We are a growers' cooperative and want to stop spraying and hand-strimming under our vines.
We need a driverless vineyard mower that works along the alleys and trims the grass under the rows.

1. Twenty a year, built in our own farm-machinery workshop (steel fabrication and machining). There is no money for moulds or dies, and one electrician serves the whole batch.
2. Parts and labour under €18,000 each.
3. Rows are 1.8 m apart. Trunks are 60 mm thick and 1.2 m apart. One trip down an alley must serve the rows on both sides: a strip at least 200 mm wide that takes in the trunk line, with no more than 60 mm left uncut beside a trunk.
4. Mow at 3 km/h, on slopes up to 15%.
5. The lowest wire and foliage hang 550 mm above the ground. Above that, 1.2 m is clear between rows. Nothing may stand taller than 2.1 m.
6. Two cutting heights: 40 mm or less, and 50 mm or more.
7. Under the vines the ground has ridges of 35 mm and hollows of 20 mm. At row ends the machine must carry everything between its wheels over 60 mm pipes.
8. Three hours' mowing from a full 51.2 V battery, the voltage of our other vehicles. There is no mains at the rows: it must refill itself where it stands within three clear summer days.
9. No more than 260 kg, and parked it must fit a 2.4 x 1.5 m trailer bed.
10. Use our stock 13 x 5.00-6 wheels: four M12 bolts on a 100 mm circle, 60 mm pilot, 340 mm over the tyre.
11. A stop within reach on every side, and one by radio. Blades must be at rest within 2 s of a stop, or of a cutter being lifted off the ground.
12. A cutter that catches a trunk must give way without harm to vine or machine.
13. IP54. Two people must be able to push a dead machine out of the row.

The designer's answer:

**What the alley asks for**

The trunk line lies 900 mm from the alley's centre, and a trunk's near face lies at 870. The cutters must work past 900, dodge to inside 870 every 1.2 m, and stay under the 550 mm wire.

I size the drive for the full 260 kg. A 15% slope takes 260 x 9.81 x 0.148 = 378 N, and rolling on grass at 10% takes 255 N. That is 633 N, or 633 x 0.17 / 2 = 54 N m at each of two driven wheels.

**Layout**

| Choice | Taken | Set aside, and why |
|---|---|---|
| Wheels | two driven at the rear, twin castor in front | four driven: two more gearmotors of 5.9 kg each, and tyres that scrub the turf in turns |
| Cutters | one on each side | one only: two trips per alley |
| Dodging | arm swinging about a vertical axis | cross slide: a trunk pushes along the alley, square to the slide, so the cutter can't give way |
| Finding trunks | sprung rod with angle sensor | range sensor: tall grass looks like a trunk |
| Energy | solar roof | swapped batteries: 24 kg carried to each machine |

The passive castor and plain steel tube serve the cost aim most. Many pieces also fit either side.

**Frame**

The frame is 1530 x 800 mm, of 60 x 50 x 2 mm S235 tube. With all 260 kg at mid-span between the axle and a castor swung ahead (1420 mm), the two lower rails alone see 906 N m / 13,660 mm³ = 66 MPa. Threefold shock gives 199 MPa, under the 235 MPa yield. The battery lies behind the axle, where it loads the driven wheels.

**Dodging a trunk at 3 km/h**

The swing axis stands 464 mm from the centre and the arm is 460 mm long. At 50° the blade centre is 816 mm out and the 240 mm blade circle reaches 936. At 30° the 316 mm guard ring reaches 852, which leaves 18 mm to the trunk. Full swing, 70°, reaches 1016.

The rod meets a trunk at least 366 mm before the ring would, or 0.44 s. Swinging in by 20° at 90°/s, with 0.2 s ramps, takes 0.42 s. That is tight, so it needs field tuning.

The rod must stay on the trunk until a fully folded ring has passed. That needs √(398² + 848²) = 937 mm; it reaches 1025 mm from its pivot. It lets go 945 mm behind the pivot and meets the next trunk 58 mm ahead of it, so with vines 1.2 m apart 197 mm remain, or 0.24 s. Spring and damper would bring a bare rod home in about 0.2 s, and its end would hit anyone in the next alley at 6 m/s or more. So its last 80 mm are a tapered foam pad, 30 mm thick, that trunks slide over. The pad adds a fifth to the rod's inertia and so a tenth to the time: about 0.22 s.

**Axes: need against supply**

| Axis | Need | Supply |
|---|---|---|
| Wheel | 54 N m | 70 N m rated, 120 peak; 50:1 gearmotor, 60 rpm |
| Swing | about 37 N m: 20 to accelerate 11.8 kg, 8 slope, 9 grass (a guess, to be measured) | 40 N m; 200:1 gearmotor, clutch slips at 45 |
| Lift | about 610 N: 330 weight, 280 friction | 1000 N self-locking screw, 130 mm stroke |
| Blades | to be measured | 1.4 N m at 2500 rpm, 3.9 peak |

Each wheel shaft runs in two 6206 bearings. A sideways force of 460 N at the ground and 765 N of weight give 94 N m at the 25 mm section, or 61 MPa. The sharp step there, the drive torque and fatigue still have to be added. The swing shaft runs in two 6205s. Its angle sensor reads the shaft behind the clutch, so a slip loses no position.

**Following the ground, guarding the blades**

The arm floats on a level pivot and a trailing gauge wheel carries it. Two axle holes in the gauge arm set the cut at 35 or 60 mm. The float runs from 2.5° down to 12° up. An inductive sensor 30 mm under the pivot sees its gap open from 2.5 to 4.5 mm at 4°, where it still holds, and to 6.3 mm at 8°, where that blade is braked. Both gaps lie right on the sensor's limits, so its setting tolerance must be worked out.

Three swinging blades run inside a hoop of upright teeth with 10.5 mm gaps. A turned dome under the hub meets broad mounds before the blades do.

**Pieces and processes**

At twenty a year nearly everything is cut, folded, turned or milled from stock.

| Family | Material | Process, and what it asks |
|---|---|---|
| Rails, uprights, posts | S235 tube | sawn, drilled in jigs; mitres join the bores for cables |
| Nose, brackets, columns, arms | S235 sheet and plate | laser, folded where needed; flat blanks, open bends |
| Kingpin, castor housing and axle | S355 | turned; pin and axle ground |
| Wheel and disc hubs, wheel and swing shafts, spindles | C45 | turned, keyed where they drive; shafts ground |
| Swing housings, motor pots, lids | 6061 | turned; bores open from the ends |
| Yokes, lift blocks, feeler cases | 6061 | milled from flat bar |
| Guard rings, control box | 5052 | laser, folded; box TIG welded |
| Motor covers | 3003 | spun, so no press tool |
| Blades | 42CrMo4 | laser, hardened, ground |

Bought: wheels, gearmotors, actuators, bearings, the 300 W module, the 2.9 kWh battery and all electronics but the controller board.

**One electrician**

The control box is wired, tested and shut on the bench. Fourteen coded sockets take the looms, and no plug enters a socket of another kind. Most leads run inside the top rails and rear posts, and in clamps under the lower rails. Slack loops serve lift and swing. Each cutting head unplugs at its arm.

**Assembly and service**

1. Weld and coat the frame, canopy hoops, castor leg, columns and arms.
2. Fit castor and wheel drives.
3. Build each column on the bench and bolt its lift block to the frame with four screws.
4. Hang each finished head on its yoke.
5. Fit box, looms, battery, canopy and mast; test the stop circuit.

Blades change from below, one screw and lock nut each. The column cover comes off with four screws.

**Check against the brief**

| Need | Verdict |
|---|---|
| 1 Workshop build | processes met: no moulds or dies; the one electrician's hours are still to be added up |
| 2 €18,000 | not costed; served by stock tube, passive castor and pieces shared between sides; parts and hours must be priced before release |
| 3 Strip and trunk line | met between trunks: 240 mm wide, reach 1016 mm |
| 3 60 mm beside trunks | to be tested: 38 mm from blade tip to ring, plus 18 mm of air, leaves 4 mm for steering error. Not shown before and behind a trunk: each swing takes 350 mm of travel, so the arm's path and the speed there must be worked out first |
| 4 Speed, slope | speed met: 3.8 km/h; torque met: 54 of 70 N m; grip on wet grass to be tested |
| 5 Wire, foliage, height | met: rods at 475 mm fully lifted, over their pads; 1052 mm over the columns; 1864 mm tall |
| 6 Cut | met: 35 and 60 mm |
| 7 Ridges, hollows | hollows met: 24 mm with the arm fully out; ridges missed in the low cut: the float allows 38 mm, but the teeth run only 31 mm up (step 4) |
| 7 Pipes | to be tested: 70 mm under the drive brackets before the tyres squash; lifted gauge wheel 74 mm in the high cut |
| 8 Three hours | to be tested: 2.87 kWh allows 950 W; estimate 800 W |
| 8 Refill | to be tested: 2.87 / 0.3 = 9.6 h of full sun |
| 9 Mass | to be weighed: the pieces' volumes and listed weights give about 236 kg |
| 9 Trailer | met: 1.24 m wide with heads in and rods tied back; about 2.1 m long with the castor swung ahead |
| 10 Wheels | met: four M12 on 100 mm, 59.9 mm spigot, 340 mm tyres |
| 11 Stops | met: five buttons (one in front, one on each side, two astern) and a radio stop |
| 11 Blades at rest | after a stop, to be tested: about 1 s estimated, by resistors across the motor; lifted cutter: missed below 64 mm of lift, since the sensor must let it ride over ridges (step 1) |
| 12 Giving way | to be tested: about 104 N at full swing (45 / 0.432), more if a trunk is met dead ahead with the arm further in |
| 13 IP54 | to be tested |
| 13 Pushing | to be tested: hand levers free the brakes; 255 N on the level, 633 N up a 15% slope, plus gear drag; uphill that is over 316 N each, so ask the cooperative whether downhill will do |

**Trade-offs I accept**

- Where vines stand closer than 1.2 m, the robot must slow down.
- A head dragged with the tyres' full grip loads the lift guides hard, so a clutch slip stops the wheels. Whether the guides bear it until then is open: their stress must be calculated before release.

**Next**

The model that follows has neither the load switches nor the bumper yet. All four steps hold up its release.

1. The cutters are open underneath. A load switch at each gauge wheel must bring its blade to rest within 2 s of leaving the ground, and the teeth must keep out foot and finger probes in both cuts.
2. There is no contact edge in front, only one range sensor and the stops. A pressure-sensitive bumper as wide as the columns must open the safety relay; its give has to exceed the stopping distance, still to be measured, and costs trailer room.
3. The rods reach about 630 mm into the next alley and spring home at about 5.5 m/s on average, and faster at the peak. The blow of their padded ends and the slower return have to be measured.
4. Ask the cooperative: may ridged rows be mown in the high cut, with the teeth 56 mm and the dome 43 mm up? A 40 mm cut would still leave the dome at 23 mm.

design.py (build123d, millimetres) builds the pieces and their assembly, and ends with product, the parts list, where each made piece names the folder of its shop programs. Its other words: bodies: what moves as one, the first standing still; joins: how the copies of a body hold; joints: a tree, each at 0 in the pose drawn; stops: copies that meet at the end of a range; couples: gears, screws, belts and cables; rolls: how it runs on the floor; springs: their two ends; cables: drawn only; order: each copy with the way it comes from, and how far; show: about six seconds of the product at work; along: threaded on before the wire is fixed; yearly: how many are made in a year; spec: the ratings, loads, sizes and flows of such a product; drives: what moves each axis; tools: tool points with their payload. Part 1 of 5:

FILE: design.py
"""Solar vineyard mower: a tricycle frame with two swinging under-vine heads. It drives toward -y."""
import math
from collections import namedtuple

from build123d import *


# ---------------------------------------------------------------- frame
RAIL_W, RAIL_H, TUBE_WALL, TUBE_R = 60, 50, 2, 3
FRAME_W, FRAME_L = 800, 1530
LOW_Z, TOP_Z = 410, 625  # underside of the lower rails, top of the upper rails
INNER_X = FRAME_W / 2 - RAIL_W
RAIL_X = INNER_X + RAIL_W / 2
LOW_MID, TOP_MID = LOW_Z + RAIL_H / 2, TOP_Z - RAIL_H / 2
UPRIGHT_L = TOP_Z - LOW_Z - 2 * RAIL_H
AXLE_Y, TRACK = 1140, 900
CROSS_Y = (245, 815, AXLE_Y)
VENT_X, DROP_X = 352, 325  # the uprights' vents, and where leads drop out of the top end rails
GROMMET_HOLE, VENT_D = 12, 6
DRAIN_Y = 1000  # in the lower side rails, ahead of the drive pads
CLAMP_Y, CLAMP_WINDOW = ((170, 480, 790), (1380, 1300)), (16, 9)  # the looms' clamps under the lower rails, from the nose and from the tail
LOOM_X, LOOM_Z = (354, 382, 390), LOW_Z - CLAMP_WINDOW[1] / 2
POST, POST_JOINT_Z, POST_BOLT_Z, POST_TIE_Z = 40, 820, 866, 1046  # the lead in each rear post is tied to a second bolt
POST_GUIDE, POST_GUIDE_Z = (15, 30, 130), 715  # on the rear stubs; it leads the hoop on to its spigots
POST_X, POST_Y = FRAME_W / 2 + POST / 2, (POST / 2, FRAME_L - POST / 2)
SPIGOT, SPIGOT_L, SPIGOT_IN = 35, 160, 70
SPIGOT_PLAY = (POST - 2 * TUBE_WALL - SPIGOT) / 2
POST_SLEEVE = (8.4, 12, 40)  # bore, outside, length: through it the bolt clamps the outer walls of post and spigot, and crushes neither tube
CANOPY_W, CANOPY_L, CANOPY_H, CANOPY_Z = 980, 1600, 45, 1165
CANOPY_BOLT_X, BAR_W, BAR_T, BAR_WAY = 472, 50, 6, 25
CORNER_SCREW_X, CORNER_SCREW_Z = 482, (10, 32)
POST_L = CANOPY_Z - BAR_T - POST_JOINT_Z
JUNCTION_AT, JUNCTION = (-70, 1300), (50, 90, 95)
COUPLER_AT, COUPLER = (27, 1325, 1135), (22, 45)  # the module's spare lead ends in a capped coupler
MAST_X, MAST_Y, MAST_D, MAST_L, AERIAL_L = -30, 1585, 12, 585, 140
MAST_SCREW_X, MAST_FOOT_T, MAST_WALL, AERIAL_COLLAR_Z = 20, 6, 2, (40, 64)
NOSE_ROOT, NOSE_TIP, NOSE_L, NOSE_T, NOSE_FLOOR_T = 530, 164, 240, 3, 8
SENSOR_Z, SENSOR_BOX, SENSOR_STANDS, SENSOR_TAB = 611, (92, 100), 30, 18
SENSOR_SCREWS, SENSOR_TAB_X, SENSOR_TAB_Z = (44, 28), 56, 588
SENSOR_LEAD_X, PLUG_X, PLUG_D = 96, 368, 20
STOP_X, RESET_X, STOP_SCREWS, STATION_H = 250, 130, 76, 46  # on the tail: two stop buttons, the reset button and the radio stop's receiver
STOP_Y, STOP_Z, FRONT_STOP_Z = AXLE_Y, 555, 581  # a stop button on each side, aft of the heads' sweep, and one behind the front sensor's hood
STOP_BRACKET, STOP_BRACKET_REACH = (100, 60, 3), 35  # from the button to the welded edge

# ---------------------------------------------------------------- wheels, castor and drives
TYRE_D, TYRE_W, TYRE_BLOCKS = 340, 134, 16
AXLE_Z = TYRE_D / 2
RIM_SEAT, RIM_HALF, RIM_OFFSET, RIM_T = 152, 50, 22, 3
WHEEL_PCD, WHEEL_PILOT, HUB_FLANGE, HUB_FLANGE_T = 100, 60, 124, 12  # 4 x 100 wheel fixing
KINGPIN_Y, TRAIL, TWIN, CASTOR_TURN = -180, 100, 230, 12
COLLAR_D, COLLAR_T, COLLAR_Z, COLLAR_BORE = 90, 8, 275, 30
HEAD_D, HEAD_Z, HEAD_FLANGE, HEAD_FLANGE_T, HEAD_PCD = 85, 285, 120, 8, 102
HEAD_L = LOW_Z - HEAD_Z
TAPER_T, TAPER_Z = 17.25, (296, 368)  # 30206: back of the lower cone, back of the upper cup
NIPPLE_Z = 355
LEG_W, LEG_T, SPINE_T, LEG_FRONT, LEG_END_R, CASTOR_AXLE_D = 46, 6, 5, 25, 32, 26
IDLER_BEARINGS = (-35, 11)  # from the tyre's middle outward
B6204, B6205, B6206 = (20, 47, 14), (25, 52, 15), (30, 62, 16)  # bore, outside, width
PRESS, GRIP, SLIDE = 0.01, 0.03, 0.01  # k5 and K7 at ball bearings; N7 round taper cups and dowels; g6 in inner rings that slide
BRACKET_X, BRACKET_T, BRACKET_W, BRACKET_R = 358, 8, 200, 100
GUSSET_L, GUSSET_H, GUSSET_T = 90, 130, 5
DRIVE_PAD_W, DRIVE_PAD_T, DRIVE_PAD_LAP = RAIL_W - 2 * TUBE_R, 5, (8, 12)  # as wide as the tubes' flats; how far it runs on past bracket and gusset
BRACKET_TOP = LOW_Z - DRIVE_PAD_T
# Along a drive axle from the bracket's inner face
DRIVE_BEARINGS, DRIVE_HUB_AT, DRIVE_SHAFT_END, STUB_L = (10, 56), 72, 148, 34
GEAR_PCD, AXLE_SPIGOT, AXLE_FLANGE_T = 100, 76, 10
GEARBOX_L, MOTOR_L, BRAKE_L, ENCODER_L, DRIVE_RATIO = 56, 44, 36, 12, 50
COVER_D, COVER_L, COVER_T, COVER_FLANGE, COVER_PCD, COVER_GLAND_R = 168, 154, 2, 198, 186, 62
GASKET_T, GASKET_SHEET = 1.6, 2  # as squeezed, and as cut
RELEASE_R, RELEASE_D, RELEASE_IN, RELEASE_OUT, RELEASE_SQUARE, RELEASE_BUSH_D = 34, 10, 16, 3, 7, 14  # the brake's hand release, under the axle
RELEASE_TURN, LEVER_L, LEVER_T, LEVER_WASHER = 90, 60, 5, (4.3, 12, 1)
DRIVE_HUB_L = 48
DRIVE_KEYS = (-16, 100)  # middles of the two 8 x 7 x 25 keys

# ---------------------------------------------------------------- columns (right side, from the swing axis and the shelf's top)
SWING_X, SWING_Y, SHELF_Z, PLATE_T = 464, 140, 272, 8
COLUMN_W, COLUMN_FRONT, COLUMN_BACK, COLUMN_H, SHELL_T, SKIN_T, SKIN_R = 120, -80, 120, 418, 3, 2, 8
COLUMN_MID = (COLUMN_FRONT + COLUMN_BACK) / 2
COLUMN_EDGE = COLUMN_W / 2 - SKIN_T
SHELF_FRONT, TOP_PLATE_Z, SKIN_SCREW_Y = -240, 396, 78
GLAND_X, GLAND_Z = -2, [22 + 53 * k for k in range(4)]  # blade motor, feeler, signals, power
ROW_X, ROW_SCREWS_Z, ROW_SPARE_Z = 10, (243, 307), (347, 379)
LIFT, LIFT_Y, GUIDE_X, GUIDE_D = 130, 75, 40, 20
BLOCK_X, BLOCK_W, BLOCK_H, BLOCK_Z, NECK_H = (-68, 55), 50, 150, 198, 90
OVERRUN, SHIELD_W, SHIELD_T = 2, 75, 1.5
BLOCK_SCREWS, PAD_W, ACTUATOR_D, ACTUATOR_SCREWS = (30, 60), 80, 40, (32, 37)
SWING_HOUSING_D, SWING_HOUSING_L, SWING_PCD, SWING_SPIGOT = 86, 128, 74, 60
SWING_BEARINGS, CLUTCH_Z, SWING_MOTOR_L = (-4, 51), 72, 205
SWING_SENSOR_Z, SWING_SENSOR_R, SWING_MAGNET = 31, (22, 62), (32.1, 40, 8)  # the sensor's tip and tail; the ring magnet's bore, outside and width
SWING_SENSOR_TURN = 225  # it points into the column's front inner corner, clear of the lift actuator
BLADE_BRAKE, BLADE_BRAKE_Y, BLADE_BRAKE_SCREW_X = (100, 30, 36), -60, 30
SWING_RANGE, SWING_POSE = 70, (6, 31)  # right, left
YOKE_W, YOKE_L, YOKE_Z, YOKE_TOP, YOKE_NUT_Z = 99, 70, 168, 258, 213
BUFFER_AT, BUFFER_D, BUFFER_H, STOP_PIN_D = (8, -145), 32, 74, 20  # an arm that is dragged round on its clutch meets it at 148 degrees, when the trunk has slipped past

# ---------------------------------------------------------------- arms and heads (heights from the floor)
ARM_L, ARM_W, ARM_T, ARM_SLOPE, ARM_WEB, ARM_CREST = 460, 110, 4, 22, 336, (50, 244)
PIVOT_Z, DROOP_Z, FLOAT = 232, 185, (-2.5, 12)  # the gauge wheel carries the arm at 0: it can sink 32 and rise 150; lifted, it clears the ground by 98
LIFT_SENSOR, LIFT_SENSOR_Z, LIFT_SENSOR_GAP, SENSOR_NUT = (18, 60), 202, 2.5, (24, 4)  # it faces the yoke: the head rides over mounds up to 4 degrees, and by 8 degrees its blades are cut
BULKHEAD_Y, BULKHEAD_H, ARM_LEAD_AT, ARM_LEAD_HOLE = 64, 36, (238, 116), 8  # the lift sensor's plate, and where its lead leaves the arm
CLIP_AT, CLIP_REACH, CLIP_H = (200, 150), 20, 13  # the clip of the head's plug on the arm's side
RING_D, RING_BAND, RING_T, RING_Z, SPOKE_W, SKID_W, SKID_H = 316, 32, 4, 58, 50, 70, 30
HEAD_PLATE_D, HEAD_PLATE_T, HEAD_PLATE_TAIL = 124, 6, 130
POT_Z = RING_Z + RING_T + HEAD_PLATE_T
POT_D, POT_H, POT_SPIGOT, POT_SPIGOT_L, POT_PCD, LID_PCD, POT_GLAND_Z = 100, 56, 56, 14, 76, 92.5, 45
POT_FLAT_W, POT_FLAT_DEPTH = 20, 1.2  # the gland's seat
POT_FLAT_X = POT_FLAT_DEPTH - POT_D / 2
STATOR_D, STATOR_L, STATOR_Z, ROTOR_BORE = 85, 13, 24, 51
LID_Z, LID_T, LID_BOSS_H, LID_SHOULDER = POT_Z + POT_H, 7, 16, 18
SPINDLE_Z, SPINDLE_NOSE, DISC_Z, DISC_D, DISC_T, DISC_PCD, DISC_PILOT = 34, 16, 37, 174, 3, 48, 30
BLADE_PCD, BLADE_L, BLADE_TAIL, BLADE_W, BLADE_T, BLADE_BEVEL, BLADE_LAND, BLADE_SHOULDER = 144, 48, 9, 16, 1, 25, 0.3, 1.5  # under 2 J each; the tips run 38 inside the ring
DOME_D, DOME_SOLE_D, DOME_Z, DOME_RIM, DOME_COLLAR, DOME_RECESS = 90, 40, 18, (8, 14), (36, 17), (24, 9)  # its rim's heights; diameter and height of collar and screw recess
BLADE_SHIELD_T, BLADE_SHIELD_BORE, SHIELD_PCD, SHIELD_WASHER = 2, 88, 108, (5.3, 15, 1)
COMB_D, COMB_T, COMB_Z, COMB_BACK, COMB_TEETH, COMB_GAP, COMB_RING_W = 300, 3, 31, 5, 64, 10.5, 20  # a 12 mm finger doesn't pass between the teeth
COMB_TOP, COMB_PCD = RING_Z - BLADE_SHIELD_T, COMB_D - 2 * COMB_T - COMB_RING_W
GAUGE_L, GAUGE_D, GAUGE_W, GAUGE_T, GAUGE_TOP, GAUGE_LOW = 268, 150, 106, 3, 195, 128
GAUGE_FRONT, GAUGE_KNEE, GAUGE_RAKE = 56, 235, 62
GAUGE_RANGE, GAUGE_POSE, GAUGE_STOP_R = (-125, 80), (66, 14), 30  # inward and outward from the arm's line; right, left: from astern, outward
GAUGE_AXLES = ((GAUGE_L, GAUGE_D / 2), (259, 50))  # for a cut of 35, and with the lift raised by 25 for one of 60
GAUGE_HUB_D, BRIDGE_Z, BRIDGE_T, GAUGE_PIN, GAUGE_PIN_IN = 32, 147, 4, (8, 26), 14
BUSH_20, BUSH_12, BUSH_10 = (20, 23, 21.5, 30, 1.5), (12, 14, 9, 20, 1), (10, 12, 5, 18, 1)  # bore, outside, length, flange, its thickness
GAUGE_HUB_Z = LID_Z + LID_SHOULDER + BUSH_20[4]
GAUGE_SHIM, GAUGE_SPRING, GAUGE_WASHER = (20.1, 28, 1), (20.5, 28, 1.5), (9, 28, 3)  # bore, outside, height as fitted
GAUGE_PIN_TOP = GAUGE_TOP + BUSH_20[4] + GAUGE_SHIM[2] + GAUGE_SPRING[2]

# ---------------------------------------------------------------- feelers (from the pivot and the shelf's top)
FEELER_X, FEELER_Y, FEELER_Z, FEELER_L, FEELER_D = 38, -200, 58, 1025, 12
FEELER_RANGE = (-75, 86)  # forward and aft; folded aft, the whole rod lies inside the line of the retracted ring
CASE_X, CASE_W, CASE_H, CASE_GAP, CASE_THROAT = (-34, 20), 76, 86, (48, 68.3), -28
CASE_SCREWS, ANGLE_SCREW_Y, GREASE_SCREW = (-26, 29), 22, (-14, 14)
POCKET_R, POCKET_FLAT, POCKET_CORNER, POCKET_DEPTH, PEG_SLOT_W = 31.5, 18, 10, 41, 10
SPRING_WIRE, SPRING_D, SPRING_H, SPRING_REACH = 3.5, 31.5, 39.9, 30
HUB_T, HUB_BOSS, HUB_TAIL, HUB_NOSE, HUB_KNEE_R = 18, 24, 26.5, 50, 4  # faced on both sides: it has 0.3 of play between the bushes
ROD_OFFSET, ROD_HOLDER, ROD_SEAT, ROD_SCREWS_X = 22, (-32, -8), 16, (30, 44)  # the rod stands ahead of the pivot, so that it folds past the column
ROD_BORE, ROD_PLUGS = 10, (40, 10)  # the rod is a tube, plugged at its root and its tip
ROD_PAD_D, ROD_PAD_L, ROD_PAD_NOSE = (14, 30), (50, 80), 15  # thin and thick end; length of the taper and in all; foam past the rod's end
FEELER_SHAFT_Z, FEELER_SLOT = (27, 85), (4, 8)
FEELER_PIN_D, PEG_R, PEG_Z, REST_PIN_R, REST_PIN_Z = 6, 21, (1, 66), 27.5, (-10, 40)
DAMPER_D, DAMPER_H, DAMPER_SCREW_Y = 25, 26, 8

# ---------------------------------------------------------------- control box and battery
BOX_AT, BOX_L, BOX_W, BOX_H, BOX_T = (30, (CROSS_Y[1] + CROSS_Y[2]) / 2, 362), 390, 240, 112, 2
BOX_EAR, BOX_LIP, LID_LAP = 40, 20, 16
BOX_GASKET_T, BOX_GASKET_SHEET, LID_SPACER_D = 2, 3, 8  # the foam as squeezed, and as cut
BOX_SOCKET_AT = [(32 * k, 64 if k % 2 else 30) for k in range(-3, 4)]  # y, z: two staggered rows leave fingers 40 mm on either side of each coupling ring
SOCKET_D, SOCKET_IN, SOCKET_OUT, PLUG_L = 20, 10, 12, 55  # unplugged, the sockets pass between the bearers
# The sockets in the box's end walls, from the nose aft: right, left
BOX_SOCKETS = (("Power", "Signal", "Sensor", "Aerial", "Stop", "Charge", "Motor"), ("Power", "Signal", "Solar", "Stop", "Motor", "Battery minus", "Battery plus"))
# Each circuit has its own insert, and its own angle between master key and coding key, so no plug enters another circuit's socket
CONNECTORS = {
    "Battery plus": (50, "1 pole 70 A, pin"), "Battery minus": (75, "1 pole 70 A, pin"), "Power": (100, "2 poles 25 A, sleeves"), "Solar": (125, "2 poles 25 A, pins"), "Charge": (150, "2 poles 25 A, pins"),
    "Signal": (175, "8 poles 2 A, sleeves"), "Stop": (200, "6 poles 2 A, sleeves"), "Sensor": (225, "3 poles 2 A, sleeves"), "Aerial": (250, "coaxial 50 ohm"),
    "Motor": (275, "hybrid, 3 poles 20 A and 12 poles 2 A, sleeves"), "Head": (300, "hybrid, 3 poles 30 A and 9 poles 2 A, pins"),
}
INSERT_D, INSERT_L, KEY_REACH, KEY_WIDTHS = 14, 7, 8.3, (3, 2)  # master key, coding key
MOUNTS, MOUNT_H, MOUNT_STUD, BEARER_W, BEARER_T = (BOX_L + 56, 200), 15, 10, 30, 6
LID_SCREWS = [(x, s * (BOX_W / 2 + 12)) for s in (1, -1) for x in (-165, -55, 55, 165)] + [(s * (BOX_L / 2 + 9), y) for s in (1, -1) for y in (-55, 55)]
BOARD_AT, BOARD, BOARD_HOLES, BOARD_HOLE_D, STANDOFF_H = (105, -78), (110, 70, 1.6), (100, 60), 3.2, 10
# Where each bought unit stands in the box, and its length, width and height
UNITS = {
    "Wheel drive": ([(95, 72)], (120, 80, 30)),
    "Contactor": ([(-130, 96), (-50, 96)], (60, 36, 36)),
    "Precharge relay": ([(-5, 48)], (50, 30, 20)),
    "Fuse block": ([(-100, 40)], (110, 50, 34)),
    "Solar charger": ([(-100, -28)], (100, 60, 30)),
    "Safety relay": ([(-100, -92)], (100, 45, 24)),
    "Tilt switch": ([(8, 94)], (40, 30, 20)),
    "Converter": ([(0, -50)], (60, 128, 25)),
    "Navigation computer": ([(105, -4)], (100, 55, 30)),
}
UNIT_SCREWS = [(x + s * (size[0] / 2 - 10), y) for spots, size in UNITS.values() for x, y in spots for s in (1, -1)]
TRAY_W, TRAY_T, TRAY_Z, TRAY_H = 380, 3, 270, 180
TRAY_L = FRAME_L - RAIL_W - AXLE_Y - RAIL_W / 2
TRAY_Y = AXLE_Y + RAIL_W / 2 + TRAY_L / 2
BATTERY, BATTERY_SCREWS = (360, 280, 190), (300, 220)

PITCH = {3: 0.5, 4: 0.7, 5: 0.8, 6: 1, 8: 1.25, 10: 1.5, 12: 1.75, 16: 2}
LEAD_IN, REAM_ROOM, SLOT_PLAY = 0.4, 1, 0.6
UP, DOWN, EAST, WEST, AFT, FORE = (0, 0, 1), (0, 0, -1), (1, 0, 0), (-1, 0, 0), (0, 1, 0), (0, -1, 0)
ON_FLOOR, HANGING = (Align.CENTER, Align.CENTER, Align.MIN), (Align.CENTER, Align.CENTER, Align.MAX)

# A set of like holes. kind: "drill", "ream" or "tap"; depth is that of the full diameter or the thread.
Holes = namedtuple("Holes", "spots along d depth kind blind pitch", defaults=("drill", False, None))


# ================================================================ sketch helpers
def polar(r, angle):
    return r * math.cos(math.radians(angle)), r * math.sin(math.radians(angle))


def circle_of(pcd, count, start=0):
    return [polar(pcd / 2, start + 360 * k / count) for k in range(count)]


def corners_of(length, width):
    return [(a * length / 2, b * width / 2) for a in (1, -1) for b in (1, -1)]


def at_height(spots, z):
    return [(x, y, z) for x, y in spots]


def outline(*corners):
    """A face through (x, y) corners; a third number rounds that corner."""
    spots, ends = [Vector(c[0], c[1]) for c in corners], []
    for k, corner in enumerate(corners):
        here, r = spots[k], corner[2] if len(corner) > 2 else 0
        back, on = (spots[k - 1] - here).normalized(), (spots[(k + 1) % len(spots)] - here).normalized()
        half = math.radians(back.get_angle(on)) / 2
        ends.append((here + back * (r / math.tan(half)), here + (back + on).normalized() * (r / math.sin(half) - r), here + on * (r / math.tan(half))) if r else (here, None, here))
    edges = [Edge.make_three_point_arc(*e) for e in ends if e[1] is not None]
    edges += [Edge.make_line(a[2], b[0]) for a, b in zip(ends, ends[1:] + ends[:1]) if (a[2] - b[0]).length > 1e-6]
    face = Face(Wire.combine(edges)[0])
    return face if face.normal_at().Z > 0 else -face


def half_section(*corners):
    """The half section of a turned piece through (diameter, z) corners; a third number chamfers that corner."""
    spots, out = [Vector(c[0] / 2, c[1]) for c in corners], []
    for k, corner in enumerate(corners):
        ways = [(spots[j % len(spots)] - spots[k]).normalized() for j in (k - 1, k + 1)]
        out += [spots[k] + way * corner[2] for way in ways] if len(corner) > 2 else [spots[k]]
    return Plane.XZ * outline(*[(p.X, p.Y) for p in out])


def strip(path, t, r):
    """The section of bent sheet: the metal lies left of the path, every bend has the inside radius r."""
    spots = [Vector(*p) for p in path]
    ways = [(b - a).normalized() for a, b in zip(spots, spots[1:])]
    near, far = [], []
    for k, p in enumerate(spots):
        a, b = ways[max(k - 1, 0)], ways[min(k, len(ways) - 1)]
        q = p + Vector(-a.Y - b.Y, a.X + b.X) * (t / (1 + a.dot(b)))
        radii = (0, 0) if k in (0, len(ways)) else (r + t, r) if a.cross(b).Z > 0 else (r, r + t)
        near.append((p.X, p.Y, radii[0]))
        far.append((q.X, q.Y, radii[1]))
    return outline(*near, *far[::-1])


def tube_section(w, h):
    with BuildSketch() as section:
        RectangleRounded(w, h, TUBE_R)
        RectangleRounded(w - 2 * TUBE_WALL, h - 2 * TUBE_WALL, TUBE_R - TUBE_WALL, mode=Mode.SUBTRACT)
    return section.sketch


def hexagon(across_flats, z=0):
    with BuildSketch(Plane.XY.offset(z)) as sketch:
        RegularPolygon(across_flats / 2, 6, major_radius=False)
    return sketch.sketch


def key_shape(length, width):
    with BuildSketch() as sketch:
        SlotOverall(length, width)
    return sketch.sketch


def stop_slot(r, start, sweep, pin, play=SLOT_PLAY):
    """An arc slot with play at its flanks; the pin meets its ends at start and at start + sweep."""
    short = math.degrees(play / 2 / r)
    with BuildSketch() as sketch:
        with BuildLine(mode=Mode.PRIVATE) as track:
            CenterArc((0, 0), r, start + short, sweep - 2 * short)
        SlotArc(track.edge(), pin + play)
    return sketch.sketch


def drill(*sets):
    """Cuts sets of holes in the piece being built. Blind threads and reamed holes keep some pilot hole under them."""
    for h in sets:
        with Locations(*[Plane(spot, z_dir=h.along) for spot in h.spots]):
            Cylinder(h.d / 2, h.depth, align=ON_FLOOR, mode=Mode.SUBTRACT)
            if h.blind and h.kind == "tap":
                Cylinder((h.d - PITCH[h.d]) / 2, h.depth + 3 * PITCH[h.d], align=ON_FLOOR, mode=Mode.SUBTRACT)
            if h.blind and h.kind == "ream":
                Cylinder(round(h.d - 0.2, 1) / 2, h.depth + REAM_ROOM, align=ON_FLOOR, mode=Mode.SUBTRACT)
            if h.kind == "ream":
                Cone(h.d / 2 + LEAD_IN, h.d / 2, LEAD_IN, align=ON_FLOOR, mode=Mode.SUBTRACT)


def cut_keyseat(d, z, length, width, depth):
    """A keyseat on the +x side of a shaft along z."""
    extrude(Plane((d / 2 - depth, 0, z), x_dir=UP, z_dir=EAST) * key_shape(length, width), d, mode=Mode.SUBTRACT)


def cut_keyway(width, reach, low, high):
    """A broached keyway on the +x side of a bore along z."""
    with Locations((reach / 2, 0, low)):
        Box(reach, width, high - low, align=ON_FLOOR, mode=Mode.SUBTRACT)


# ================================================================ frame
def rail(length, holes):
    """A mitred rail along x; +y is the inside of the frame."""
    with BuildPart() as part:
        extrude(Plane.YZ * tube_section(RAIL_W, RAIL_H), length / 2, both=True)
        plan = outline((-length / 2 - 1, -RAIL_W / 2 - 1), (length / 2 + 1, -RAIL_W / 2 - 1), (length / 2 - RAIL_W - 1, RAIL_W / 2 + 1), (-length / 2 + RAIL_W + 1, RAIL_W / 2 + 1))
        extrude(plan, RAIL_H, both=True, mode=Mode.INTERSECT)
        drill(*holes)
    return part.part


def station_holes(*places):
    """In a rail's outer face: the lead's hole and two pilots for each button station."""
    return [
        Holes([(x, -RAIL_W / 2, 0) for x in places], AFT, GROMMET_HOLE, TUBE_WALL),
        Holes([(x + k * STOP_SCREWS / 2, -RAIL_W / 2, 0) for x in places for k in (1, -1)], AFT, 3.3, TUBE_WALL),
    ]


END_RAIL_HOLES = [Holes([(s * VENT_X, 0, RAIL_H / 2) for s in (1, -1)], DOWN, VENT_D, TUBE_WALL)]
FRONT_RAIL_HOLES = [
    Holes([(SENSOR_LEAD_X, -RAIL_W / 2, 0)], AFT, GROMMET_HOLE, TUBE_WALL),
    Holes([(PLUG_X, -RAIL_W / 2, 0)], AFT, PLUG_D, TUBE_WALL),
    Holes([(s * SENSOR_TAB_X, -RAIL_W / 2, SENSOR_TAB_Z - TOP_MID) for s in (1, -1)], AFT, 3.3, TUBE_WALL),
    Holes([(x, 0, -RAIL_H / 2) for x in (0, DROP_X)], UP, GROMMET_HOLE, TUBE_WALL),
]
REAR_RAIL_HOLES = station_holes(STOP_X, -STOP_X, RESET_X, -RESET_X) + [
    Holes([(s * PLUG_X, -RAIL_W / 2, 0) for s in (1, -1)], AFT, PLUG_D, TUBE_WALL),  # draw holes in line with the side rails
    Holes([(s * DROP_X, 0, -RAIL_H / 2) for s in (1, -1)], UP, GROMMET_HOLE, TUBE_WALL),
]
TOP_RAIL_HOLES = [Holes([(s * (STOP_Y - FRAME_L / 2), 0, -RAIL_H / 2) for s in (1, -1)], UP, GROMMET_HOLE, TUBE_WALL)]  # the aft one takes the stop button's lead, the other drains
CROSS_MEMBER_HOLES = [Holes([(0, 0, -RAIL_H / 2)], UP, VENT_D, TUBE_WALL)]


def side_rail_holes(i):
    s = 1 - 2 * i
    return [
        Holes([(s * (y - FRAME_L / 2), 0, -RAIL_H / 2) for y in CLAMP_Y[0] + CLAMP_Y[1]], UP, 3.3, TUBE_WALL),
        Holes([(s * (DRAIN_Y - FRAME_L / 2), -RAIL_W / 4, -RAIL_H / 2)], UP, VENT_D, TUBE_WALL),  # drain
    ]


def make_right_lower_rail():
    return rail(FRAME_L, side_rail_holes(0))


def make_left_lower_rail():
    return rail(FRAME_L, side_rail_holes(1))


def make_lower_end_rail():
    return rail(FRAME_W, END_RAIL_HOLES)


def make_top_side_rail():
    return rail(FRAME_L, TOP_RAIL_HOLES)


def make_front_top_rail():
    return rail(FRAME_W, FRONT_RAIL_HOLES)


def make_rear_top_rail():
    return rail(FRAME_W, REAR_RAIL_HOLES)


def make_cross_member():
    with BuildPart() as part:
        extrude(Plane.YZ * tube_section(RAIL_W, RAIL_H), INNER_X, both=True)
        drill(*CROSS_MEMBER_HOLES)
    return part.part


def make_upright():
    with BuildPart() as part:
        extrude(tube_section(RAIL_W, RAIL_H), UPRIGHT_L)
    return part.part


STUB_HOLES = [Holes([(POST / 2, 0, POST_JOINT_Z - LOW_Z - z) for z in (15, SPIGOT_IN - 15)], WEST, 8, TUBE_WALL)]  # the spigot's plug welds fill them


def make_post_stub():
    with BuildPart() as part:
        extrude(tube_section(POST, POST), POST_JOINT_Z - LOW_Z)
        drill(*STUB_HOLES)
    return part.part


def bolt_holes(width, z):
    """The bolt's hole in the outer wall, the sleeve's in the inner one."""
    return [Holes([(width / 2, 0, z)], WEST, 9, TUBE_WALL), Holes([(-width / 2, 0, z)], EAST, POST_SLEEVE[1] + 0.5, TUBE_WALL)]


SPIGOT_HOLES = bolt_holes(SPIGOT, SPIGOT_IN + POST_BOLT_Z - POST_JOINT_Z)


def make_post_spigot():
    with BuildPart() as part:
        extrude(tube_section(SPIGOT, SPIGOT), SPIGOT_L)
        drill(*SPIGOT_HOLES)
    return part.part


POST_HOLES = bolt_holes(POST, POST_BOLT_Z - POST_JOINT_Z)


def make_post():
    with BuildPart() as part:
        extrude(tube_section(POST, POST), POST_L)
        drill(*POST_HOLES)
    return part.part


REAR_POST_HOLES = POST_HOLES + bolt_holes(POST, POST_TIE_Z - POST_JOINT_Z)


def make_rear_post():
    with BuildPart() as part:
        extrude(tube_section(POST, POST), POST_L)
        drill(*REAR_POST_HOLES)
    return part.part


def make_post_guide():
    with BuildPart() as part:
        extrude(tube_section(*POST_GUIDE[:2]), POST_GUIDE[2])
    return part.part


CANOPY_BAR_HOLES = [Holes([(MAST_X + s * MAST_SCREW_X, 0, BAR_T) for s in (1, -1)], DOWN, 6, BAR_T, "tap")]


def make_canopy_bar():
    with BuildPart() as part:
        with BuildSketch():
            RectangleRounded(CANOPY_W - 4, BAR_W, 4)
            with GridLocations(2 * CANOPY_BOLT_X, 0, 2, 1):
                Circle(4.5, mode=Mode.SUBTRACT)
            with GridLocations(2 * POST_X, 0, 2, 1):
                Circle(BAR_WAY / 2, mode=Mode.SUBTRACT)  # a lead passes into the post with its plug on
        extrude(amount=BAR_T)
        drill(*CANOPY_BAR_HOLES)
    return part.part


def make_mast_foot():
    reach = MAST_Y - POST_Y[1]
    with BuildPart() as part:
        with BuildSketch():
            add(outline((-32, -16, 4), (32, -16, 4), (32, 20, 10), (14, reach + 14, 10), (-14, reach + 14, 10), (-32, 20, 10)))
            with GridLocations(2 * MAST_SCREW_X, 0, 2, 1):
                Circle(3.3, mode=Mode.SUBTRACT)
            with Locations((0, reach)):
                Circle(MAST_D / 2 - MAST_WALL, mode=Mode.SUBTRACT)
        extrude(amount=MAST_FOOT_T)
    return part.part


def make_mast():
    with BuildPart() as part:
        with BuildSketch():
            Circle(MAST_D / 2)
            Circle(MAST_D / 2 - MAST_WALL, mode=Mode.SUBTRACT)
        extrude(amount=MAST_L)
    return part.part


NOSE_PLAN = [(-NOSE_ROOT / 2, 0), (-NOSE_TIP / 2, -NOSE_L), (NOSE_TIP / 2, -NOSE_L), (NOSE_ROOT / 2, 0)]


def nose_plan():
    return outline(NOSE_PLAN[0], (*NOSE_PLAN[1], 2 * NOSE_T), (*NOSE_PLAN[2], 2 * NOSE_T), NOSE_PLAN[3])


def make_nose_top():
    with BuildPart() as part:
        extrude(nose_plan(), NOSE_T)
    return part.part


def make_nose_wall():
    splay = math.atan((NOSE_ROOT - NOSE_TIP) / 2 / NOSE_L)
    short = NOSE_T * math.sin(splay)  # the square ends meet the rail with their inner edges
    root = NOSE_ROOT / 2 - short * math.tan(splay)
    with BuildPart() as part:
        extrude(strip([(-root, -short), *NOSE_PLAN[1:3], (root, -short)], NOSE_T, NOSE_T), RAIL_H - NOSE_T - NOSE_FLOOR_T)
    return part.part


NOSE_FLOOR_HOLES = [Holes([(x, KINGPIN_Y + y, 0) for x, y in circle_of(HEAD_PCD, 4, 45)], UP, 8, NOSE_FLOOR_T, "tap")]


def make_nose_floor():
    with BuildPart() as part:
        with BuildSketch():
            add(nose_plan())
            with Locations((0, -20)):
                Circle(5, mode=Mode.SUBTRACT)  # drain
        extrude(amount=NOSE_FLOOR_T)
        drill(*NOSE_FLOOR_HOLES)
    return part.part


def make_drive_pad():
    """A T under rail and cross member, welded along their corners: it leads the wheel's loads into their upright walls. From the rail's middle; +x is outward."""
    edge, end, tip = DRIVE_PAD_W / 2, BRACKET_W / 2 + DRIVE_PAD_LAP[0], BRACKET_X - RAIL_X - GUSSET_L - DRIVE_PAD_LAP[1]
    half = [(edge, end, 5), (-edge, end, 5), (-edge, edge, 5), (tip, edge, 5)]
    with BuildPart() as part:
        extrude(outline(*half, *[(x, -y, r) for x, y, r in half[::-1]]), DRIVE_PAD_T)
    return part.part


DRIVE_BRACKET_HOLES = [Holes(at_height(circle_of(COVER_PCD, 6), BRACKET_T), DOWN, 5, BRACKET_T, "tap")]


def make_drive_bracket():
    """About the axle; +y is up."""
    with BuildPart() as part:
        with BuildSketch():
            Circle(BRACKET_R)
            Rectangle(BRACKET_W, BRACKET_TOP - AXLE_Z, align=(Align.CENTER, Align.MIN))
            Circle(AXLE_SPIGOT / 2 + 0.15, mode=Mode.SUBTRACT)
            with PolarLocations(GEAR_PCD / 2, 4, 45):
                Circle(4.5, mode=Mode.SUBTRACT)
            with GridLocations(110, 0, 2, 1), Locations((0, 165)):
                RectangleRounded(50, 90, 15, mode=Mode.SUBTRACT)
        extrude(amount=BRACKET_T)
        drill(*DRIVE_BRACKET_HOLES)
    return part.part


def make_gusset():
    """Under the drive pad's stem, against the drive bracket."""
    step = BRACKET_X - INNER_X
    with BuildPart() as part:
        extrude(outline((0, -8), (0, -GUSSET_H), (-12, -GUSSET_H), (-GUSSET_L, -12), (-GUSSET_L, 0), (-step / 2, 0)), GUSSET_T / 2, both=True)
    return part.part


def make_lift_pad():
    with BuildPart() as part:
        with BuildSketch():
            Rectangle(PAD_W, UPRIGHT_L)
            with Locations((0, SHELF_Z + BLOCK_Z + NECK_H / 2 - (LOW_Z + TOP_Z) / 2)), GridLocations(*BLOCK_SCREWS, 2, 2):
                Circle(4.5, mode=Mode.SUBTRACT)
        extrude(amount=PLATE_T)
    return part.part


STOP_BRACKET_HOLES = [Holes([(k * STOP_SCREWS / 2, 0, 0) for k in (1, -1)], DOWN, 4, STOP_BRACKET[2], "tap")]


def make_stop_bracket():
    """From the middle of the button station's foot."""
    (length, width, t), reach = STOP_BRACKET, STOP_BRACKET_REACH
    with BuildPart() as part:
        with BuildSketch():
            add(outline((length / 2, reach), (-length / 2, reach), (-length / 2, reach - width, 8), (length / 2, reach - width, 8)))
            Circle(GROMMET_HOLE / 2, mode=Mode.SUBTRACT)
        extrude(amount=-t)
        drill(*STOP_BRACKET_HOLES)
    return part.part


BEARER_L = CROSS_Y[2] - CROSS_Y[1] - RAIL_W
BEARER_Y = (CROSS_Y[1] + CROSS_Y[2]) / 2
BEARER_HOLES = [Holes([(0, BOX_AT[1] - BEARER_Y + s * MOUNTS[1] / 2, BEARER_T) for s in (1, -1)], DOWN, 6, BEARER_T, "tap")]


def make_box_bearer():
    with BuildPart() as part:
        Box(BEARER_W, BEARER_L, BEARER_T, align=ON_FLOOR)
        drill(*BEARER_HOLES)
    return part.part


def make_battery_tray():
    with BuildPart() as part:
        section = strip([(-TRAY_L / 2, TRAY_H), (-TRAY_L / 2, 0), (TRAY_L / 2, 0), (TRAY_L / 2, TRAY_H)], TRAY_T, TRAY_T)
        extrude(Plane.YZ * section, TRAY_W / 2, both=True)
        with BuildSketch():
            with GridLocations(*BATTERY_SCREWS, 2, 2):
                Circle(4.5)
            RectangleRounded(220, 180, 20)
        extrude(amount=TRAY_T, mode=Mode.SUBTRACT)
        with BuildSketch(Plane.XZ), Locations((0, 80)), GridLocations(170, 0, 2, 1):
            RectangleRounded(120, 90, 20)
        extrude(amount=TRAY_L, both=True, mode=Mode.SUBTRACT)
    return part.part


SENSOR_BRACKET_HOLES = [
    Holes([(x, -SENSOR_STANDS, z) for x, z in corners_of(*SENSOR_SCREWS)], AFT, 3.4, SKIN_T),
    Holes([(s * SENSOR_TAB_X, -SKIN_T, SENSOR_TAB_Z - SENSOR_Z) for s in (1, -1)], AFT, 4.5, SKIN_T),
]


def make_sensor_bracket():
    """A hooded hat section on the face of the top rail, about the sensor's middle."""
    w, h = SENSOR_BOX[0] / 2, SENSOR_BOX[1] / 2
    inner, foot = w - SKIN_T, w + SENSOR_TAB
    with BuildPart() as part:
        hat = strip([(-foot, -SKIN_T), (-w, -SKIN_T), (-w, -SENSOR_STANDS), (w, -SENSOR_STANDS), (w, -SKIN_T), (foot, -SKIN_T)], SKIN_T, SKIN_T)
        extrude(Plane.XY.offset(-h) * hat, 2 * h - 4)
        hood = strip([(-4, h + 3), (-SENSOR_STANDS, h + 3), (-SENSOR_STANDS, h - 4)], SKIN_T, SKIN_T)
        extrude(Plane.YZ * hood, inner - SKIN_T, both=True)
        with BuildSketch(Plane.XZ.offset(SENSOR_STANDS)):
            RectangleRounded(35, 21, 2)
        extrude(amount=-SKIN_T, mode=Mode.SUBTRACT)
        with Locations((w, -SENSOR_STANDS / 2, 8)):
            Cylinder(GROMMET_HOLE / 2, 2 * SKIN_T, rotation=(0, 90, 0), mode=Mode.SUBTRACT)  # the sensor's lead
        drill(*SENSOR_BRACKET_HOLES)
    return part.part


# ================================================================ castor
KINGPIN_SHOULDER = TAPER_Z[0] - COLLAR_Z
KINGPIN_NUT_Z = TAPER_Z[1] + TAPER_T
KINGPIN_THREAD = (KINGPIN_NUT_Z - COLLAR_Z - 1.25, 122)
KINGPIN_SEAT, KINGPIN_CREST = B6206[0] - SLIDE, 29.9  # g6: the load turns with the kingpin, so both cones slide and the nut sets the play; the crests of M30 x 1.5-6g


def make_kingpin():
    seat = KINGPIN_SEAT
    with BuildPart() as part:
        revolve(half_section((0, 0), (COLLAR_BORE, 0, 4), (COLLAR_BORE, COLLAR_T), (40, COLLAR_T, 0.5), (40, KINGPIN_SHOULDER, 1), (seat, KINGPIN_SHOULDER),
                             (seat, KINGPIN_THREAD[0] - 2), (KINGPIN_CREST, KINGPIN_THREAD[0] - 1.5), (KINGPIN_CREST, KINGPIN_THREAD[1], 1.2), (0, KINGPIN_THREAD[1])), Axis.Z)  # M30 x 1.5 at the top
    return part.part


def make_castor_collar():
    with BuildPart() as part:
        with BuildSketch():
            Circle(COLLAR_D / 2)
            Circle(COLLAR_BORE / 2 + 0.15, mode=Mode.SUBTRACT)  # the kingpin is welded in from below
        extrude(amount=COLLAR_T)
    return part.part


CASTOR_HOUSING_HOLES = [
    Holes(at_height(circle_of(HEAD_PCD, 4, 45), HEAD_L), DOWN, 9, HEAD_FLANGE_T),
    Holes([(0, HEAD_D / 2, NIPPLE_Z - HEAD_Z)], FORE, 6, 16, "tap"),  # grease nipple
]


def make_castor_housing():
    low, high, under = TAPER_Z[0] + TAPER_T - HEAD_Z, TAPER_Z[1] - HEAD_Z, HEAD_L - HEAD_FLANGE_T
    seat = B6206[1] - GRIP
    with BuildPart() as part:
        revolve(half_section((seat, 0, 1), (HEAD_D, 0, 1), (HEAD_D, under), (HEAD_FLANGE, under, 1), (HEAD_FLANGE, HEAD_L, 0.5), (seat, HEAD_L, 1),
                             (seat, high), (56, high), (56, low), (seat, low)), Axis.Z)
        drill(*CASTOR_HOUSING_HOLES)
    return part.part


LEG_DROP = COLLAR_Z - AXLE_Z
LEG_HEEL = (TRAIL - 6, -LEG_DROP - LEG_END_R)


def make_leg_cheek():
    """From the collar's underside: x trails, y is up."""
    with BuildPart() as part:
        with BuildSketch():
            add(outline((-LEG_FRONT, 0), (-LEG_FRONT, -LEG_DROP, 10), LEG_HEEL, (TRAIL + 2 * LEG_END_R, LEG_HEEL[1], LEG_END_R * 0.8), (36, 0)))
            with Locations((TRAIL, -LEG_DROP)):
                Circle(CASTOR_AXLE_D / 2 + 0.15, mode=Mode.SUBTRACT)
        extrude(amount=LEG_T)
    return part.part


def make_leg_spine():
    with BuildPart() as part:
        extrude(Plane.YZ * strip([(-LEG_FRONT, 0), (-LEG_FRONT, -LEG_DROP), LEG_HEEL], SPINE_T, SPINE_T), LEG_W / 2 - LEG_T, both=True)
    return part.part


IDLER_NUT_AT = IDLER_BEARINGS[1] + B6204[2]
CASTOR_AXLE_STEPS = [TWIN / 2 + z for z in (IDLER_BEARINGS[0], IDLER_NUT_AT - 2, IDLER_NUT_AT + 27)]


def make_castor_axle():
    shoulder, neck, end = CASTOR_AXLE_STEPS
    half = [(CASTOR_AXLE_D, shoulder, 0.5), (B6204[0] - SLIDE, shoulder), (B6204[0] - SLIDE, neck, 0.5), (16, neck), (16, end, 1.5), (0, end)]
    with BuildPart() as part:
        revolve(half_section(*[(d, -z, *c) for d, z, *c in half[::-1]], *half), Axis.Z)
    return part.part


def hub_bolts(face):
    return [Holes(at_height(circle_of(WHEEL_PCD, 4, 45), face), DOWN, 12, HUB_FLANGE_T, "tap")]


IDLER_HUB_HOLES = hub_bolts(RIM_OFFSET)


def make_idler_hub():
    """From the tyre's middle outward."""
    low, high, back, seat = IDLER_BEARINGS[0] - 2, RIM_OFFSET + 6, RIM_OFFSET - HUB_FLANGE_T, B6204[1] - PRESS
    with BuildPart() as part:
        revolve(half_section((seat, low, 0.8), (58, low, 1), (58, back), (HUB_FLANGE, back, 1), (HUB_FLANGE, RIM_OFFSET, 1), (WHEEL_PILOT - 0.1, RIM_OFFSET), (WHEEL_PILOT - 0.1, high, 1),
                             (seat, high, 0.8), (seat, IDLER_BEARINGS[1]), (41, IDLER_BEARINGS[1]), (41, IDLER_BEARINGS[0] + B6204[2]), (seat, IDLER_BEARINGS[0] + B6204[2])), Axis.Z)
        drill(*IDLER_HUB_HOLES)
    return part.part


def sleeve(bore, d, length):
    with BuildPart() as part:
        revolve(half_section((bore, 0, 0.5), (d, 0, 0.5), (d, length, 0.5), (bore, length, 0.5)), Axis.Z)
    return part.part


def make_idler_spacer():
    return sleeve(20.2, 27, IDLER_BEARINGS[1] - IDLER_BEARINGS[0] - B6204[2])


# ================================================================ drives (from the bracket's inner face outward)
AXLE_HOUSING_HOLES = [Holes(at_height(circle_of(GEAR_PCD, 4, 45), BRACKET_T + AXLE_FLANGE_T), DOWN, 9, AXLE_FLANGE_T)]


def make_axle_housing():
    low, high, end, face = DRIVE_BEARINGS[0] + B6206[2], DRIVE_BEARINGS[1], DRIVE_HUB_AT + 10, BRACKET_T + AXLE_FLANGE_T
    seat = B6206[1] - PRESS
    with BuildPart() as part:
        revolve(half_section((seat, 0.5, 0.8), (AXLE_SPIGOT, 0.5, 0.8), (AXLE_SPIGOT, BRACKET_T), (120, BRACKET_T, 0.5), (120, face, 1), (78, face), (78, end, 1), (seat, end, 1),
                             (seat, high), (55, high), (55, low), (seat, low)), Axis.Z)
        drill(*AXLE_HOUSING_HOLES)
    return part.part


def make_axle_spacer():
    return sleeve(30.2, 38, DRIVE_BEARINGS[1] - DRIVE_BEARINGS[0] - B6206[2])


WHEEL_SHAFT_NECK = DRIVE_HUB_AT + DRIVE_HUB_L - 2
WHEEL_SHAFT_KEYS = [(25, z, 25, 8, 4) for z in DRIVE_KEYS]  # diameter, middle, length, width, depth


def make_wheel_shaft():
    seat, collar = B6206[0] + PRESS, DRIVE_BEARINGS[0]
    with BuildPart() as part:
        revolve(half_section((0, -STUB_L), (24.98, -STUB_L, 1), (24.98, collar - 5), (38, collar - 5, 0.5), (38, collar, 0.5), (seat, collar), (seat, DRIVE_HUB_AT - 0.5, 0.5), (24.98, DRIVE_HUB_AT - 0.5),
                             (24.98, WHEEL_SHAFT_NECK, 0.8), (16, WHEEL_SHAFT_NECK), (16, DRIVE_SHAFT_END, 1.5), (0, DRIVE_SHAFT_END)), Axis.Z)
        for seat in WHEEL_SHAFT_KEYS:
            cut_keyseat(*seat)
    return part.part


DRIVE_HUB_FACE = TRACK / 2 + RIM_OFFSET - BRACKET_X - DRIVE_HUB_AT
DRIVE_HUB_HOLES = hub_bolts(DRIVE_HUB_FACE)
KEYWAY_25 = (8, 15.8)  # width, reach from the axis


def make_drive_hub():
    back = DRIVE_HUB_FACE - HUB_FLANGE_T
    with BuildPart() as part:
        revolve(half_section((25, 0, 0.5), (40, 0, 1), (40, 14), (52, 20), (52, back), (HUB_FLANGE, back, 1), (HUB_FLANGE, DRIVE_HUB_FACE, 1), (WHEEL_PILOT - 0.1, DRIVE_HUB_FACE),
                             (WHEEL_PILOT - 0.1, DRIVE_HUB_L, 1), (25, DRIVE_HUB_L, 0.5)), Axis.Z)
        cut_keyway(*KEYWAY_25, 0, DRIVE_HUB_L)
        drill(*DRIVE_HUB_HOLES)
    return part.part


COVER_DEPTH, COVER_NOSE_R, COVER_LIP_R = COVER_L - GASKET_T, 8, 2
MOTOR_COVER_HOLES = [
    Holes(at_height(circle_of(COVER_PCD, 6), COVER_DEPTH), DOWN, 5.5, COVER_T),
    Holes([(0, COVER_GLAND_R, 0)], UP, 16.2, COVER_T),
    Holes([(0, -RELEASE_R, 0)], UP, RELEASE_BUSH_D, COVER_T),
]


def make_motor_cover():
    """A spun cup, from its closed end."""
    r, lip = COVER_D / 2, COVER_DEPTH - COVER_T
    with BuildPart() as part:
        section = outline((0, 0), (r, 0, COVER_NOSE_R + COVER_T), (r, lip, COVER_LIP_R), (COVER_FLANGE / 2, lip), (COVER_FLANGE / 2, COVER_DEPTH),
                          (r - COVER_T, COVER_DEPTH, COVER_LIP_R + COVER_T), (r - COVER_T, COVER_T, COVER_NOSE_R), (0, COVER_T))
        revolve(Plane.XZ * section, Axis.Z)
        drill(*MOTOR_COVER_HOLES)
    return part.part

def make_cover_gasket():
    with BuildPart() as part:
        with BuildSketch():
            Circle(COVER_FLANGE / 2)
            Circle(COVER_D / 2, mode=Mode.SUBTRACT)
            with PolarLocations(COVER_PCD / 2, 6):
                Circle(2.75, mode=Mode.SUBTRACT)
        extrude(amount=GASKET_SHEET)
    return part.part


def make_release_lever():
    """Upright, the brake works; turned aft, it is off and the robot can be pushed."""
    with BuildPart() as part:
        with BuildSketch():
            SlotCenterPoint((LEVER_L / 2, 0), (LEVER_L, 0), 18)
            Rectangle(RELEASE_SQUARE + 0.2, RELEASE_SQUARE + 0.2, mode=Mode.SUBTRACT)
        extrude(amount=LEVER_T)
    return part.part


# ================================================================ columns
def column_shell(s):
    """The folded channel, open to the outside; s is 1 on the right and -1 on the left."""
    path = [(COLUMN_EDGE, COLUMN_BACK), (-COLUMN_W / 2, COLUMN_BACK), (-COLUMN_W / 2, COLUMN_FRONT), (COLUMN_EDGE, COLUMN_FRONT)]
    top = COLUMN_H - SKIN_T
    with BuildPart() as part:
        extrude(strip(path, SHELL_T, SHELL_T), top)
        extrude(Plane.XZ * outline((-COLUMN_W, -1), (COLUMN_EDGE, -1), (COLUMN_EDGE, top, SKIN_R + 0.5), (-COLUMN_W, top)), 200, both=True, mode=Mode.INTERSECT)
        with BuildSketch(Plane.XZ.offset(-COLUMN_FRONT)):
            with Locations(*[(GLAND_X, z) for z in GLAND_Z]):
                Circle(8.1)
            with Locations(*[(ROW_X, z) for z in ROW_SCREWS_Z + ROW_SPARE_Z]):
                Circle(2.75)
        extrude(amount=-SHELL_T, mode=Mode.SUBTRACT)
        with BuildSketch(Plane.YZ.offset(-COLUMN_W / 2)), Locations((LIFT_Y, BLOCK_Z + (NECK_H - LIFT) / 2)):
            RectangleRounded(BLOCK_W + 5, NECK_H + LIFT + 2 * OVERRUN, 2)  # the lift block's slot
        extrude(amount=SHELL_T, mode=Mode.SUBTRACT)
        if s < 0:
            mirror(about=Plane.YZ, mode=Mode.REPLACE)
    return part.part


def make_right_column():
    return column_shell(1)


def make_left_column():
    return column_shell(-1)


SKIN_TAPS = Holes([(COLUMN_EDGE, COLUMN_MID + k * SKIN_SCREW_Y, 0) for k in (1, -1)], WEST, 4, 11, "tap", True)
SHELF_HOLES = [
    Holes(at_height(circle_of(SWING_PCD, 4, 45), PLATE_T / 2), DOWN, 5.5, PLATE_T),
    Holes([(FEELER_X + CASE_SCREWS[0], FEELER_Y + k * CASE_SCREWS[1], PLATE_T / 2) for k in (1, -1)], DOWN, 6.6, PLATE_T),
    Holes([(FEELER_X, FEELER_Y + k * DAMPER_SCREW_Y, PLATE_T / 2) for k in (1, -1)], DOWN, 4.5, PLATE_T),
    Holes([(FEELER_X - REST_PIN_R, FEELER_Y, PLATE_T / 2)], DOWN, FEELER_PIN_D - GRIP, PLATE_T, "ream"),
    Holes([(FEELER_X, FEELER_Y + k * (POCKET_R - VENT_D), PLATE_T / 2) for k in (1, -1)], DOWN, VENT_D, PLATE_T),  # the feeler case drains here
    SKIN_TAPS,
]


def make_shelf():
    """The column's floor, about its middle plane; turned over, it serves on the left."""
    with BuildPart() as part:
        with BuildSketch():
            add(outline((-COLUMN_W / 2, SHELF_FRONT, 4), (COLUMN_EDGE, SHELF_FRONT, 4), (COLUMN_EDGE, COLUMN_BACK), (-COLUMN_W / 2, COLUMN_BACK, 2 * SHELL_T)))
            Circle(SWING_SPIGOT / 2 + 0.15, mode=Mode.SUBTRACT)
            with Locations(BUFFER_AT):
                Circle(STOP_PIN_D / 2 + 0.15, mode=Mode.SUBTRACT)
            with Locations((0, LIFT_Y)), GridLocations(2 * GUIDE_X, 0, 2, 1):
                Circle(4.5, mode=Mode.SUBTRACT)
        extrude(amount=PLATE_T / 2, both=True)
        drill(*SHELF_HOLES)
    return part.part


COLUMN_TOP_HOLES = [
    Holes([(k * GUIDE_X, LIFT_Y, PLATE_T / 2) for k in (1, -1)], DOWN, GUIDE_D + 0.1, PLATE_T, "ream"),
    Holes([(k * BLADE_BRAKE_SCREW_X, BLADE_BRAKE_Y, PLATE_T / 2) for k in (1, -1)], DOWN, 4.5, PLATE_T),
    SKIN_TAPS,
]


def make_column_top():
    inner, front, back = SHELL_T - COLUMN_W / 2, COLUMN_FRONT + SHELL_T + 0.3, COLUMN_BACK - SHELL_T - 0.3
    with BuildPart() as part:
        with BuildSketch():
            add(outline((inner, front, 4), (COLUMN_EDGE, front), (COLUMN_EDGE, back), (inner, back, 4)))
            RectangleRounded(70, 70, 8, mode=Mode.SUBTRACT)  # the driver's way to the swing motor's screws
            with Locations((0, LIFT_Y)):
                Circle(4.5, mode=Mode.SUBTRACT)
        extrude(amount=PLATE_T / 2, both=True)
        drill(*COLUMN_TOP_HOLES)
    return part.part


SKIN_SCREWS_Z = (-PLATE_T / 2, TOP_PLATE_Z + PLATE_T / 2)


def make_column_cover():
    with BuildPart() as part:
        section = strip([(COLUMN_W / 2, -PLATE_T - 2), (COLUMN_W / 2, COLUMN_H), (-COLUMN_W / 2, COLUMN_H)], SKIN_T, SKIN_R)
        extrude(Plane.XZ * section, (COLUMN_BACK - COLUMN_FRONT) / 2, both=True)
        drill(Holes([(COLUMN_W / 2, k * SKIN_SCREW_Y, z) for z in SKIN_SCREWS_Z for k in (1, -1)], WEST, 4.5, SKIN_T))
    return part.part


LIFT_BLOCK_HOLES = [
    Holes([(k * GUIDE_X, 0, BLOCK_H) for k in (1, -1)], DOWN, BUSH_20[1], BLOCK_H, "ream"),
    Holes(at_height(corners_of(*ACTUATOR_SCREWS), BLOCK_H), DOWN, 4, 12, "tap", True),
    Holes([(BLOCK_X[0], y, NECK_H / 2 + z) for y, z in corners_of(*BLOCK_SCREWS)], EAST, 8, 14, "tap", True),
]
ACTUATOR_BORE = ACTUATOR_D + 0.5


def make_lift_block():
    """Its neck reaches through the column's slot to the frame."""
    with BuildPart() as part:
        Box(2 * BLOCK_X[1], BLOCK_W, BLOCK_H, align=ON_FLOOR)
        Box(-BLOCK_X[0], BLOCK_W, NECK_H, align=(Align.MAX, Align.CENTER, Align.MIN))
        Cylinder(ACTUATOR_BORE / 2, BLOCK_H, align=ON_FLOOR, mode=Mode.SUBTRACT)
        drill(*LIFT_BLOCK_HOLES)
    return part.part
